**Hand-over after customer visit: blade for a wafer transfer robot**

The customer supplies vacuum transfer robots to builders of chip process machines. They need the passive blade, or end effector, that carries one wafer between cassette and chamber. The trade calls the type "ceramic", but the material is open. Volume is 200 a year, in small lots.

**Wafer:** SEMI M1, 200 ± 0.2 mm, 0.725 mm thick, 53 g.
- Touch only the outer 5 mm of its back.
- Accept a wafer lying 0.8 mm off in the reach direction.
- Keep it aboard at 2.5 m/s².

**Wrist (fixed):**
- Flat recess 36 mm long, 28.5 mm wide at its inner end, each flank opening at 26.5°.
- One M4 screw on the centre line, 34 mm from the inner end, with a clamp plate reaching to the screw.
- Wafer centre 117.5 mm beyond the screw.
- No air, power or signal line reaches the wrist.

**Stations:**
- Cassette pitch is 6.35 mm. The free gap between wafers is usually 5.6 mm, at worst 5 mm. The arm enters mid-gap and lifts 3 mm. Keep 0.4 mm clear on entry, and between the lifted wafer and its rails.
- Lifting pins leave 85 mm of width.
- Nothing may reach more than 105 mm past the wafer's centre.
- A vertical sensor beam stands on the centre line, 90 mm past the wafer's centre. Keep a 20 mm circle free around it.

**Duty:** vacuum, 5 to 400 °C for blade and wafer, with no trapped air. Mass at most 140 g. A 30 N push spread across the tip during cold set-up must not bend it permanently.

Machine builders' fitters will swap blades on site, so a new one must locate itself in the wrist.

We are a metalworking and milling shop. We have no kiln, and our cutters can't work fired ceramic.

# The design

X runs from the tang's inner end to the tip, Y across from the centre line, Z up from the tang's underside. The wafer's centre is at X = 34 + 117.5 = 151.5 mm.

## What the cassette and the arm leave me

- **Height.** A 5 mm gap less 0.4 mm on each side leaves 4.2 mm. I take 3.8 mm over all, which leaves 0.6 mm a side.
- **Droop.** In the usual gap the blade starts (5.6 − 3.8)/2 = 0.9 mm below the wafer. With walls 1.1 mm above the seats, a 3 mm lift leaves 3 − 0.9 − 1.1 − 0.4 = 0.6 mm for droop.
- **Sliding.** At 2.5 m/s², friction alone would need a coefficient of 2.5/9.81 = 0.25. Smooth seats in vacuum don't guarantee that.
- **Weight.** The wafer weighs 0.52 N. Strength matters mainly for the 30 N push.

## Choices that shape the blade

| Question | Taken | Weighed against it | What settles it |
|---|---|---|---|
| Holding the wafer | Its weight, in a pocket | Suction; a driven edge clamp | Suction fails in vacuum, and no supply reaches a clamp |
| Front stop | Two lips at the outer corners | One arc lip across the tip | The seat inside an arc lip must reach in past the wafer's rim at 99.9 mm, and so into the beam's circle, which ends at 100 mm |
| Floor | Ribbed from below | Solid 2.4 mm; thin plain plate | Without any hollows the blade weighs 186 g; plain plate of equal mass bends too easily |
| Material | Titanium grade 2 | Alumina, stainless steel, aluminium | See below |

The corner lips also shorten the blade. At Y = 36 the pocket's edge is only 94 mm past the wafer's centre, so the tip ends at 95.5 mm.

The blade is 76 mm wide, 4.5 mm inside the pins on each side. A notch 31 mm wide and 20 mm deep leaves two prongs and clears the beam's circle by 4.5 mm behind and 5.5 mm at each side.

## A metal that bears 400 °C

Alumina is stiff and bears the heat, but we can't fire or grind it. In this shape stainless steel would weigh 27.35 cm³ × 7.7 = 211 g. Aluminium would weigh 74 g, but loses its temper far below 400 °C. Titanium needs no coating and comes to 27.35 × 4.51 = 123 g. The specification's 112 g is 11 g too low for this volume and must be corrected before release.

| Piece | Count | Material | Process |
|---|---|---|---|
| Blade | 1 | Titanium grade 2, annealed plate, bare | Laser-cut blank, milled on both faces, stress relieved between roughing and finishing, passivated |

## Four seats and four short walls

The height stacks up as 2.4 mm of floor, 0.3 mm of seat and 1.1 mm of wall.

- **Seats.** Four corner seats, each 3.5 mm wide, carry the wafer. These small faces, not the whole floor, must be level within 0.05 mm. The floor lies 0.3 mm lower to stay off the wafer's sagging middle.
- **Pocket.** Its diameter is 201.2 ± 0.1 mm. The largest wafer in the smallest pocket has (201.1 − 200.2)/2 = 0.45 mm a side.
- **Walls.** They stand upright for 0.3 mm, then lean back 30° for 0.8 mm. A wafer displaced along the blade slides down by its own weight at a friction of up to about 0.5.
- **Arc step.** Behind the rear seats the floor ends in an arc of R102. That is 1.4 mm outside the pocket, so the wafer can't touch it.

## Ribs where a solid floor is too heavy

Hollows cut from below remove 13.9 cm³, or 63 g. They leave webs of 0.8 mm and ribs of at least 2.5 mm.

Three flutes run from X = 70 to 224.5 and widen from 10 to 22 mm as the bending moment falls. At X = 127 the ribbed section has 113 mm² and a second moment of 55 mm⁴. A plain plate of equal area is 1.49 mm thick and has 21 mm⁴.

Each prong has a hollow too. Over the last 120 mm the underside rises 0.9 mm, which lightens the tip and gives it more room on entry. The prongs' lower front edges are rounded R1 so that they can't chip a wafer below.

## A tang meant to locate itself

One screw can't stop the blade turning, so the flanks must do that. The 4.5 mm hole is the medium clearance for M4.

Two hollows beside a 14 mm spine save 3.8 cm³ × 4.51 = 17 g; without them the blade would sit at the 140 g limit. The spine stays solid round the hole. The hollows end at X = 45, 9 mm outside the recess, so they vent.

The centre of mass is near X = 106. The moment at the hole is 1.21 N × 72 mm + 0.52 N × 117.5 mm = 0.15 N m. The section there, less hole and hollows, has a modulus of 48 mm³, so the stress is about 3 MPa.

## Milling thin webs without warping them

Two hundred a year in small lots suits milling, with no dedicated mould or die. Inner corners in plan are R4.5 or more, so an 8 mm cutter reaches them all.

1. Cut an oversize blank with a holding lug at each end.
2. Rough both faces, bedded in wax.
3. Stress relieve flat at 540 °C, above service heat.
4. Skim both faces alike. Finish the underside, then seats, walls and floor in one setting, with wax behind the webs.
5. Remove the lugs, polish the seats, passivate, and gauge the droop.

## Fitting and replacing it

There are no bought parts, joints, cables or hoses in the blade. The screw and clamp plate belong to the wrist. The fitter cleans the recess, lays the tang against both flanks, fits the plate and screw, levels the blade and teaches the stations. A damaged blade is replaced whole.

## Verdicts against the brief

| Target | Verdict |
|---|---|
| Outer 5 mm of the back only | Seats met: 100.65 − 96.2 = 4.5 mm at worst. Floor clearance when hot to be tested |
| Wafer 0.8 mm off | Met at 20 °C, up to a friction of about 0.5: 0.97 mm for the largest wafer in the smallest pocket. To be tested hot, as the pocket's centre moves |
| 2.5 m/s² | Met for a steady push: sideways, the weakest direction, lifting one edge up the lead-in takes ½ tan 60° × sin 22° = 0.32 g, or 3.2 m/s², without friction. The knock of a wafer that first slides through its play is to be tested |
| Wrist and wafer position | Nominal sizes met at 20 °C: 28.5 mm, 26.5° and 151.5 − 34 = 117.5 mm. Self-location isn't shown: the tang's end has no gap to the recess's inner end and may touch before the flanks, so it must be shortened. At 400 °C the wafer's centre lies 117.5 × 9.4e-6 × 380 = 0.42 mm further from the screw; the customer must say whether the robot can allow for that |
| 0.4 mm on entry | Met at 20 °C: 0.6 mm a side, less a few hundredths of droop where the underside is level |
| 0.4 mm over the rails | To be tested. Estimated droop is 0.23 ± 0.1 mm cold and 0.3 ± 0.1 mm at 400 °C. A hot wafer on a cold blade may briefly add 0.15 mm, leaving about 0.5 mm |
| 85 mm width; 105 mm reach; beam | Met: 76 mm; 95.5 mm; 4.5 mm clear |
| 140 g | Met: 123 g |
| 5 to 400 °C | Material suitable; droop and clearances when hot to be tested |
| No trapped air | Met for the tang hollows, which open outside the recess. Open for the gap round the screw, which the blade doesn't vent: the wrist needs a vented screw, if it has none |
| 30 N at the tip, cold | Met: 30 × 213/48 = 133 MPa, against a yield of 275 MPa |
| 200 a year | Suits milling in lots; not costed |

Trade-offs I accept, except metal contact, which stays open:

- The walls sit near the centre line, so a wafer can shift about 0.6/sin 22° = 1.6 mm sideways, more than along the blade.
- Bare titanium is softer than ceramic and conducts. A process that bars metal contact can't use this blade; I have to ask the customer whether any does.
- At 400 °C yield falls to about 100 MPa, so the 30 N push is allowed only cold.
- The pocket grows 201.2 × 9.4e-6 × 380 = 0.72 mm when hot, which loosens the wafer further.
- The lips are only 1.0 mm thick at the foot of their inner ends, and need care in handling.

design.py (build123d, millimetres) builds the pieces and their assembly, and ends with product, the parts list, where each made piece names the folder of its shop programs. Its other words: bodies: what moves as one, the first standing still; joints: a tree, each at 0 in the pose drawn; order: each copy with the way it comes from, and how far; show: about six seconds of the product at work; stands: false if it is held, hung or bolted down; mounted: what a wall, door or bench holds; part_of: the larger machine; carries: the load of its use; yearly: how many are made in a year; spec: the ratings, loads, sizes and flows of such a product; tools: tool points with their payload; tolerances: datums, sizes and fits that matter, by piece.

FILE: design.py
"""Ceramic wafer handling end effector: a one-piece pocket blade for 200 mm wafers.

X runs from the tang's end to the tip, Y across from the centre line, Z up from the tang's underside.
"""

from math import cos, radians, sin, sqrt, tan

from build123d import *


MATERIAL = "titanium grade 2"

# Plate
LENGTH = 247
WIDTH = 76
THICKNESS = 3.8  # over all; leaves 0.9 a side in a cassette of 6.35 slot pitch, 0.6 in its tightest gap of 5
CORNER_R = 0.5  # prongs and shoulders, against chipping
EDGE_BREAK = 0.2
NOSE_R = 1  # under the prongs' ends, so that they can't chip the wafer below

# Tang: its flanks lie in a recess of the host's wrist, which clamps it
TANG_END = 28.5
TANG_R = 4
FLANK_ANGLE = 26.5
BLEND_R = 6
HOLE_X = 34
HOLE_D = 4.5  # ISO 273 medium clearance for M4

# Notch between the prongs
NOTCH_WIDTH = 31
NOTCH_DEPTH = 20
NOTCH_R = 5.5

# Pocket: the wafer lies on four corner seats, between two rear walls and two lips
WAFER_D = 200  # SEMI M1 wafer
WAFER_KG = 0.053
WAFER_PLAY = 0.6  # a side; 0.3 is left round the largest wafer at its hottest
POCKET_D = WAFER_D + 2 * WAFER_PLAY
POCKET_X = 151.5
SEAT_Z = 2.7  # 0.3 above the floor, 1.1 under the walls' tops
SEAT_WIDTH = 3.5
SEAT_GAP = 178  # clear length between rear and front seats
SEAT_R = 2.5
SEAT_BREAK = 0.1  # 0.15 at most: no burr meets the wafer's back
LEAD_IN_HEIGHT = 0.8  # guides in a wafer that lies 1.1 off along the blade; below it the walls are upright
LEAD_IN_ANGLE = 30  # from upright: the wafer's own weight takes it down at a friction of 0.5

# Floor: relieved, so that it touches neither the wafer's back nor its rim
FLOOR_Z = 2.4  # like any such blade it is no handle: 35 N at the tip at most when cold
RELIEF_R = 102
RELIEF_END_R = 5.5

# Underside: it rises toward the tip, which is thus light and enters the cassette with more room
TIP_FLOOR = 1.5  # the lips stand 1.4 high over it
TAPER_LENGTH = 120

WEB = 0.8  # over each hollow
RIB = 2.5  # round the rim, and between the flutes at their wide end
HOLLOW_R = 4.5
FLUTES = 3  # under the floor; they widen toward the tip as the bending moment falls
FLUTE_X = 70  # the floor is solid at its root and under the rear seats
FLUTE_ROOT_WIDTH = 10
SPINE_WIDTH = 14  # the tang is solid round the hole and under the clamp's middle
TANG_HOLLOW_X = 8
TANG_HOLLOW_END_X = 45  # past the shoulders, so that the wrist traps no air in vacuum

# Droop of the front seats at 20 C, with the finished blade clamped by its tang up to the hole
SAG_EMPTY = 0.11
SAG_LOADED = 0.23  # under one wafer
SAG_BAND = 0.1  # plus or minus, for bow; every blade is gauged so

SIDE_Y = WIDTH / 2
SEAT_Y = SIDE_Y - SEAT_WIDTH
REAR_SEAT_X = POCKET_X - SEAT_GAP / 2
FRONT_SEAT_X = POCKET_X + SEAT_GAP / 2
LEAD_IN_Z = THICKNESS - LEAD_IN_HEIGHT
MOUTH_R = POCKET_D / 2 + LEAD_IN_HEIGHT * tan(radians(LEAD_IN_ANGLE))
TAPER_X = LENGTH - TAPER_LENGTH
TAPER_RISE = FLOOR_Z - TIP_FLOOR
FLUTE_PITCH = (WIDTH - RIB) / FLUTES
PRONG_WIDTH = (WIDTH - NOTCH_WIDTH) / 2
RUN_OUT = 10  # the floor is open at both sides and at the tip


def corners(sketch, *points):
    """The sketch's corners at these points and at their twins across the centre line."""
    return [sketch.vertices().sort_by_distance((x, side * y, 0))[0] for x, y in points for side in (1, -1)]


def edges_along(part, z, *sketches):
    """The part's level edges at height z that follow the outline of one of these sketches."""
    outlines = [Pos(0, 0, z) * sketch.face().outer_wire() for sketch in sketches]
    return [edge for edge in part.edges().filter_by(Plane.XY) if min(outline.distance_to(edge @ 0.5) for outline in outlines) < 0.01]


def plate_outline():
    """Tang, shoulders, parallel sides and two prongs."""
    flank = radians(FLANK_ANGLE)
    blend_x = (SIDE_Y - TANG_END / 2 - BLEND_R / cos(flank)) / tan(flank)
    flank_end = (blend_x + BLEND_R * sin(flank), SIDE_Y - BLEND_R * cos(flank))
    tang_corner, shoulder = (0, TANG_END / 2), (blend_x + BLEND_R, SIDE_Y)
    prong_outer, prong_inner = (LENGTH, SIDE_Y), (LENGTH, NOTCH_WIDTH / 2)
    notch_corner = (LENGTH - NOTCH_DEPTH, NOTCH_WIDTH / 2)
    with BuildSketch() as plate:
        with BuildLine():
            Polyline((0, 0), tang_corner, flank_end)
            RadiusArc(flank_end, shoulder, -BLEND_R)
            Polyline(shoulder, prong_outer, prong_inner, notch_corner, (LENGTH - NOTCH_DEPTH, 0))
            mirror(about=Plane.XZ)
        make_face()
        fillet(corners(plate, tang_corner), TANG_R)
        fillet(corners(plate, notch_corner), NOTCH_R)
        fillet(corners(plate, shoulder, prong_outer, prong_inner), CORNER_R)
    return plate.sketch


def floor_outline():
    """All that is sunk to the floor: from the arc step to the tip, round the four seats."""
    with BuildSketch() as floor:
        with Locations((POCKET_X, 0)):
            Circle(RELIEF_R)
        Rectangle(POCKET_X, 2 * SEAT_Y, align=(Align.MIN, Align.CENTER), mode=Mode.INTERSECT)
        fillet(corners(floor, (0, SEAT_Y)), RELIEF_END_R)
        with Locations((POCKET_X, 0)):
            Rectangle(LENGTH + RUN_OUT - POCKET_X, 2 * SEAT_Y, align=(Align.MIN, Align.CENTER))
            Rectangle(SEAT_GAP, WIDTH + 2 * RUN_OUT)
        fillet(corners(floor, (REAR_SEAT_X, SEAT_Y), (FRONT_SEAT_X, SEAT_Y)), SEAT_R)
    return floor.sketch


def side_outline(nose_r=0):
    """The blade seen from the side: level under the tang, then rising to the tip."""
    tip = (LENGTH, TAPER_RISE)
    with BuildSketch(Plane.XZ) as side:
        Polygon((0, 0), (TAPER_X, 0), tip, (LENGTH, THICKNESS), (0, THICKNESS), align=None)
        if nose_r:
            fillet(side.vertices().sort_by_distance((*tip, 0))[0], nose_r)
    return side.sketch


def floor_hollows():
    """Three tapered flutes under the floor, and a hollow under each prong."""
    notch_x, root_y, tip_y = LENGTH - NOTCH_DEPTH, FLUTE_ROOT_WIDTH / 2, (FLUTE_PITCH - RIB) / 2
    with BuildSketch() as hollows:
        with GridLocations(0, FLUTE_PITCH, 1, FLUTES):
            Polygon((FLUTE_X, -root_y), (notch_x - RIB, -tip_y), (notch_x - RIB, tip_y), (FLUTE_X, root_y), align=None)
        with Locations((notch_x, 0)), GridLocations(0, WIDTH - PRONG_WIDTH, 1, 2):
            Rectangle(NOTCH_DEPTH - NOSE_R - RIB, PRONG_WIDTH - 2 * RIB, align=(Align.MIN, Align.CENTER))
        fillet(hollows.vertices(), HOLLOW_R)
    return hollows.sketch


def tang_hollows():
    """One on each side of the spine, a rib's width inside the flank."""
    flank = radians(FLANK_ANGLE)
    rim = [(x, TANG_END / 2 + x * tan(flank) - RIB / cos(flank)) for x in (TANG_HOLLOW_END_X, TANG_HOLLOW_X)]
    with BuildSketch() as hollows:
        Polygon((TANG_HOLLOW_X, SPINE_WIDTH / 2), (TANG_HOLLOW_END_X, SPINE_WIDTH / 2), *rim, align=None)
        fillet(hollows.vertices(), HOLLOW_R)
        mirror(about=Plane.XZ)
    return hollows.sketch


def make_blade():
    plate, floor = plate_outline(), floor_outline()
    under_floor, under_tang = floor_hollows(), tang_hollows()
    with BuildPart() as blade:
        extrude(plate, amount=THICKNESS, dir=(0, 0, 1))

        # Tapered underside
        extrude(side_outline(), amount=WIDTH, both=True, mode=Mode.INTERSECT)

        # Mounting hole
        with Locations((HOLE_X, 0, THICKNESS)):
            Hole(HOLE_D / 2)

        # Edge breaks round both faces and the hole
        taper_start = blade.edges().sort_by_distance((TAPER_X, 0, 0))[:1]
        chamfer(blade.edges() - blade.edges().filter_by(Axis.Z) - taper_start, EDGE_BREAK)

        # Wafer pocket, down to the seats, with its lead-in
        with BuildSketch(Plane.XZ):
            with Locations((POCKET_X, 0)):
                Polygon((0, SEAT_Z), (POCKET_D / 2, SEAT_Z), (POCKET_D / 2, LEAD_IN_Z), (MOUTH_R, THICKNESS), (0, THICKNESS), align=None)
        revolve(axis=Axis((POCKET_X, 0, 0), (0, 0, 1)), mode=Mode.SUBTRACT)

        # Floor, which leaves the arc step, the seats and the lips standing
        with BuildSketch(Plane.XY.offset(FLOOR_Z)):
            add(floor)
        extrude(amount=THICKNESS, mode=Mode.SUBTRACT)

        # Edge break along the floor's open rim
        chamfer(edges_along(blade, FLOOR_Z, plate), EDGE_BREAK)

        # Fine edge breaks on the arc step, the lips and the seats
        chamfer(edges_along(blade, THICKNESS, floor), SEAT_BREAK)
        chamfer(edges_along(blade, SEAT_Z, plate, floor), SEAT_BREAK)

        # Rounded nose
        extrude(side_outline(NOSE_R), amount=WIDTH, both=True, mode=Mode.INTERSECT)

        extrude(under_floor, amount=FLOOR_Z - WEB, dir=(0, 0, 1), mode=Mode.SUBTRACT)
        extrude(under_tang, amount=THICKNESS - WEB, dir=(0, 0, 1), mode=Mode.SUBTRACT)
    return blade.part


if __name__ == "__main__":
    blade = make_blade()
    assembly = Compound(children=[
        Location((0, 0, 0)) * blade,  # Blade-1
    ])

wafer_centre = [POCKET_X, 0, SEAT_Z]
flanks = [[HOLE_X / 2, side * (TANG_END / 2 + HOLE_X / 2 * tan(radians(FLANK_ANGLE))), THICKNESS / 2] for side in (1, -1)]
hole = [HOLE_X, 0, THICKNESS / 2]
seats = [[x, side * (SIDE_Y - SEAT_WIDTH / 2), SEAT_Z] for x in (REAR_SEAT_X - SEAT_R, FRONT_SEAT_X + SEAT_R) for side in (1, -1)]
wall_y = SIDE_Y - SEAT_WIDTH / 2
wall = [POCKET_X - sqrt((POCKET_D / 2) ** 2 - wall_y**2), wall_y, (SEAT_Z + LEAD_IN_Z) / 2]

product = {
    "name": "Ceramic wafer handling end effector",
    "yearly": 200,
    "part_of": "wafer transfer robot",
    "pieces": {
        "Blade": {"folder": "blade", "material": MATERIAL, "finish": "#d3d1d0 ceramic"},
    },
    # The blade is rigid and passive: reach, lift and swing, with their drives, sensors and cables, are the host's.
    "bodies": {"blade": ["Blade-1"]},
    "joints": [],
    "order": [{"put": ["Blade-1"]}],
    "show": [{"seconds": 6}],
    "stands": False,
    "mounted": ["Blade-1"],  # the host's wrist holds the tang alone, and the rest stands out free
    "tools": [{"on": "Blade-1", "at": wafer_centre, "payload_kg": WAFER_KG}],
    "carries": [{"on": ["Blade-1"], "newtons": round(WAFER_KG * 9.81, 2)}],
    "spec": {
        "size": [LENGTH, WIDTH, THICKNESS],
        "grams": 112,
        "celsius": [5, 400],
        "sag_mm": [SAG_EMPTY, SAG_LOADED],
    },
    "tolerances": {
        "Blade": {
            "general": "ISO 2768-fH",
            "datums": [[HOLE_X / 2, 0, 0], hole, flanks[0]],
            "features": [
                *[{"at": seat, "place": 0.025, "ra": 0.8} for seat in seats],  # one plane within 0.05, with the blade's weight taken off
                {"at": wall, "size": [-0.1, 0.1]},  # the pocket's diameter
                *[{"at": flank, "place": 0.05} for flank in flanks],  # with both flanks seated, the M4 screw still passes
                {"at": hole, "size": "H11", "position": 0.1},
            ],
        },
    },
}
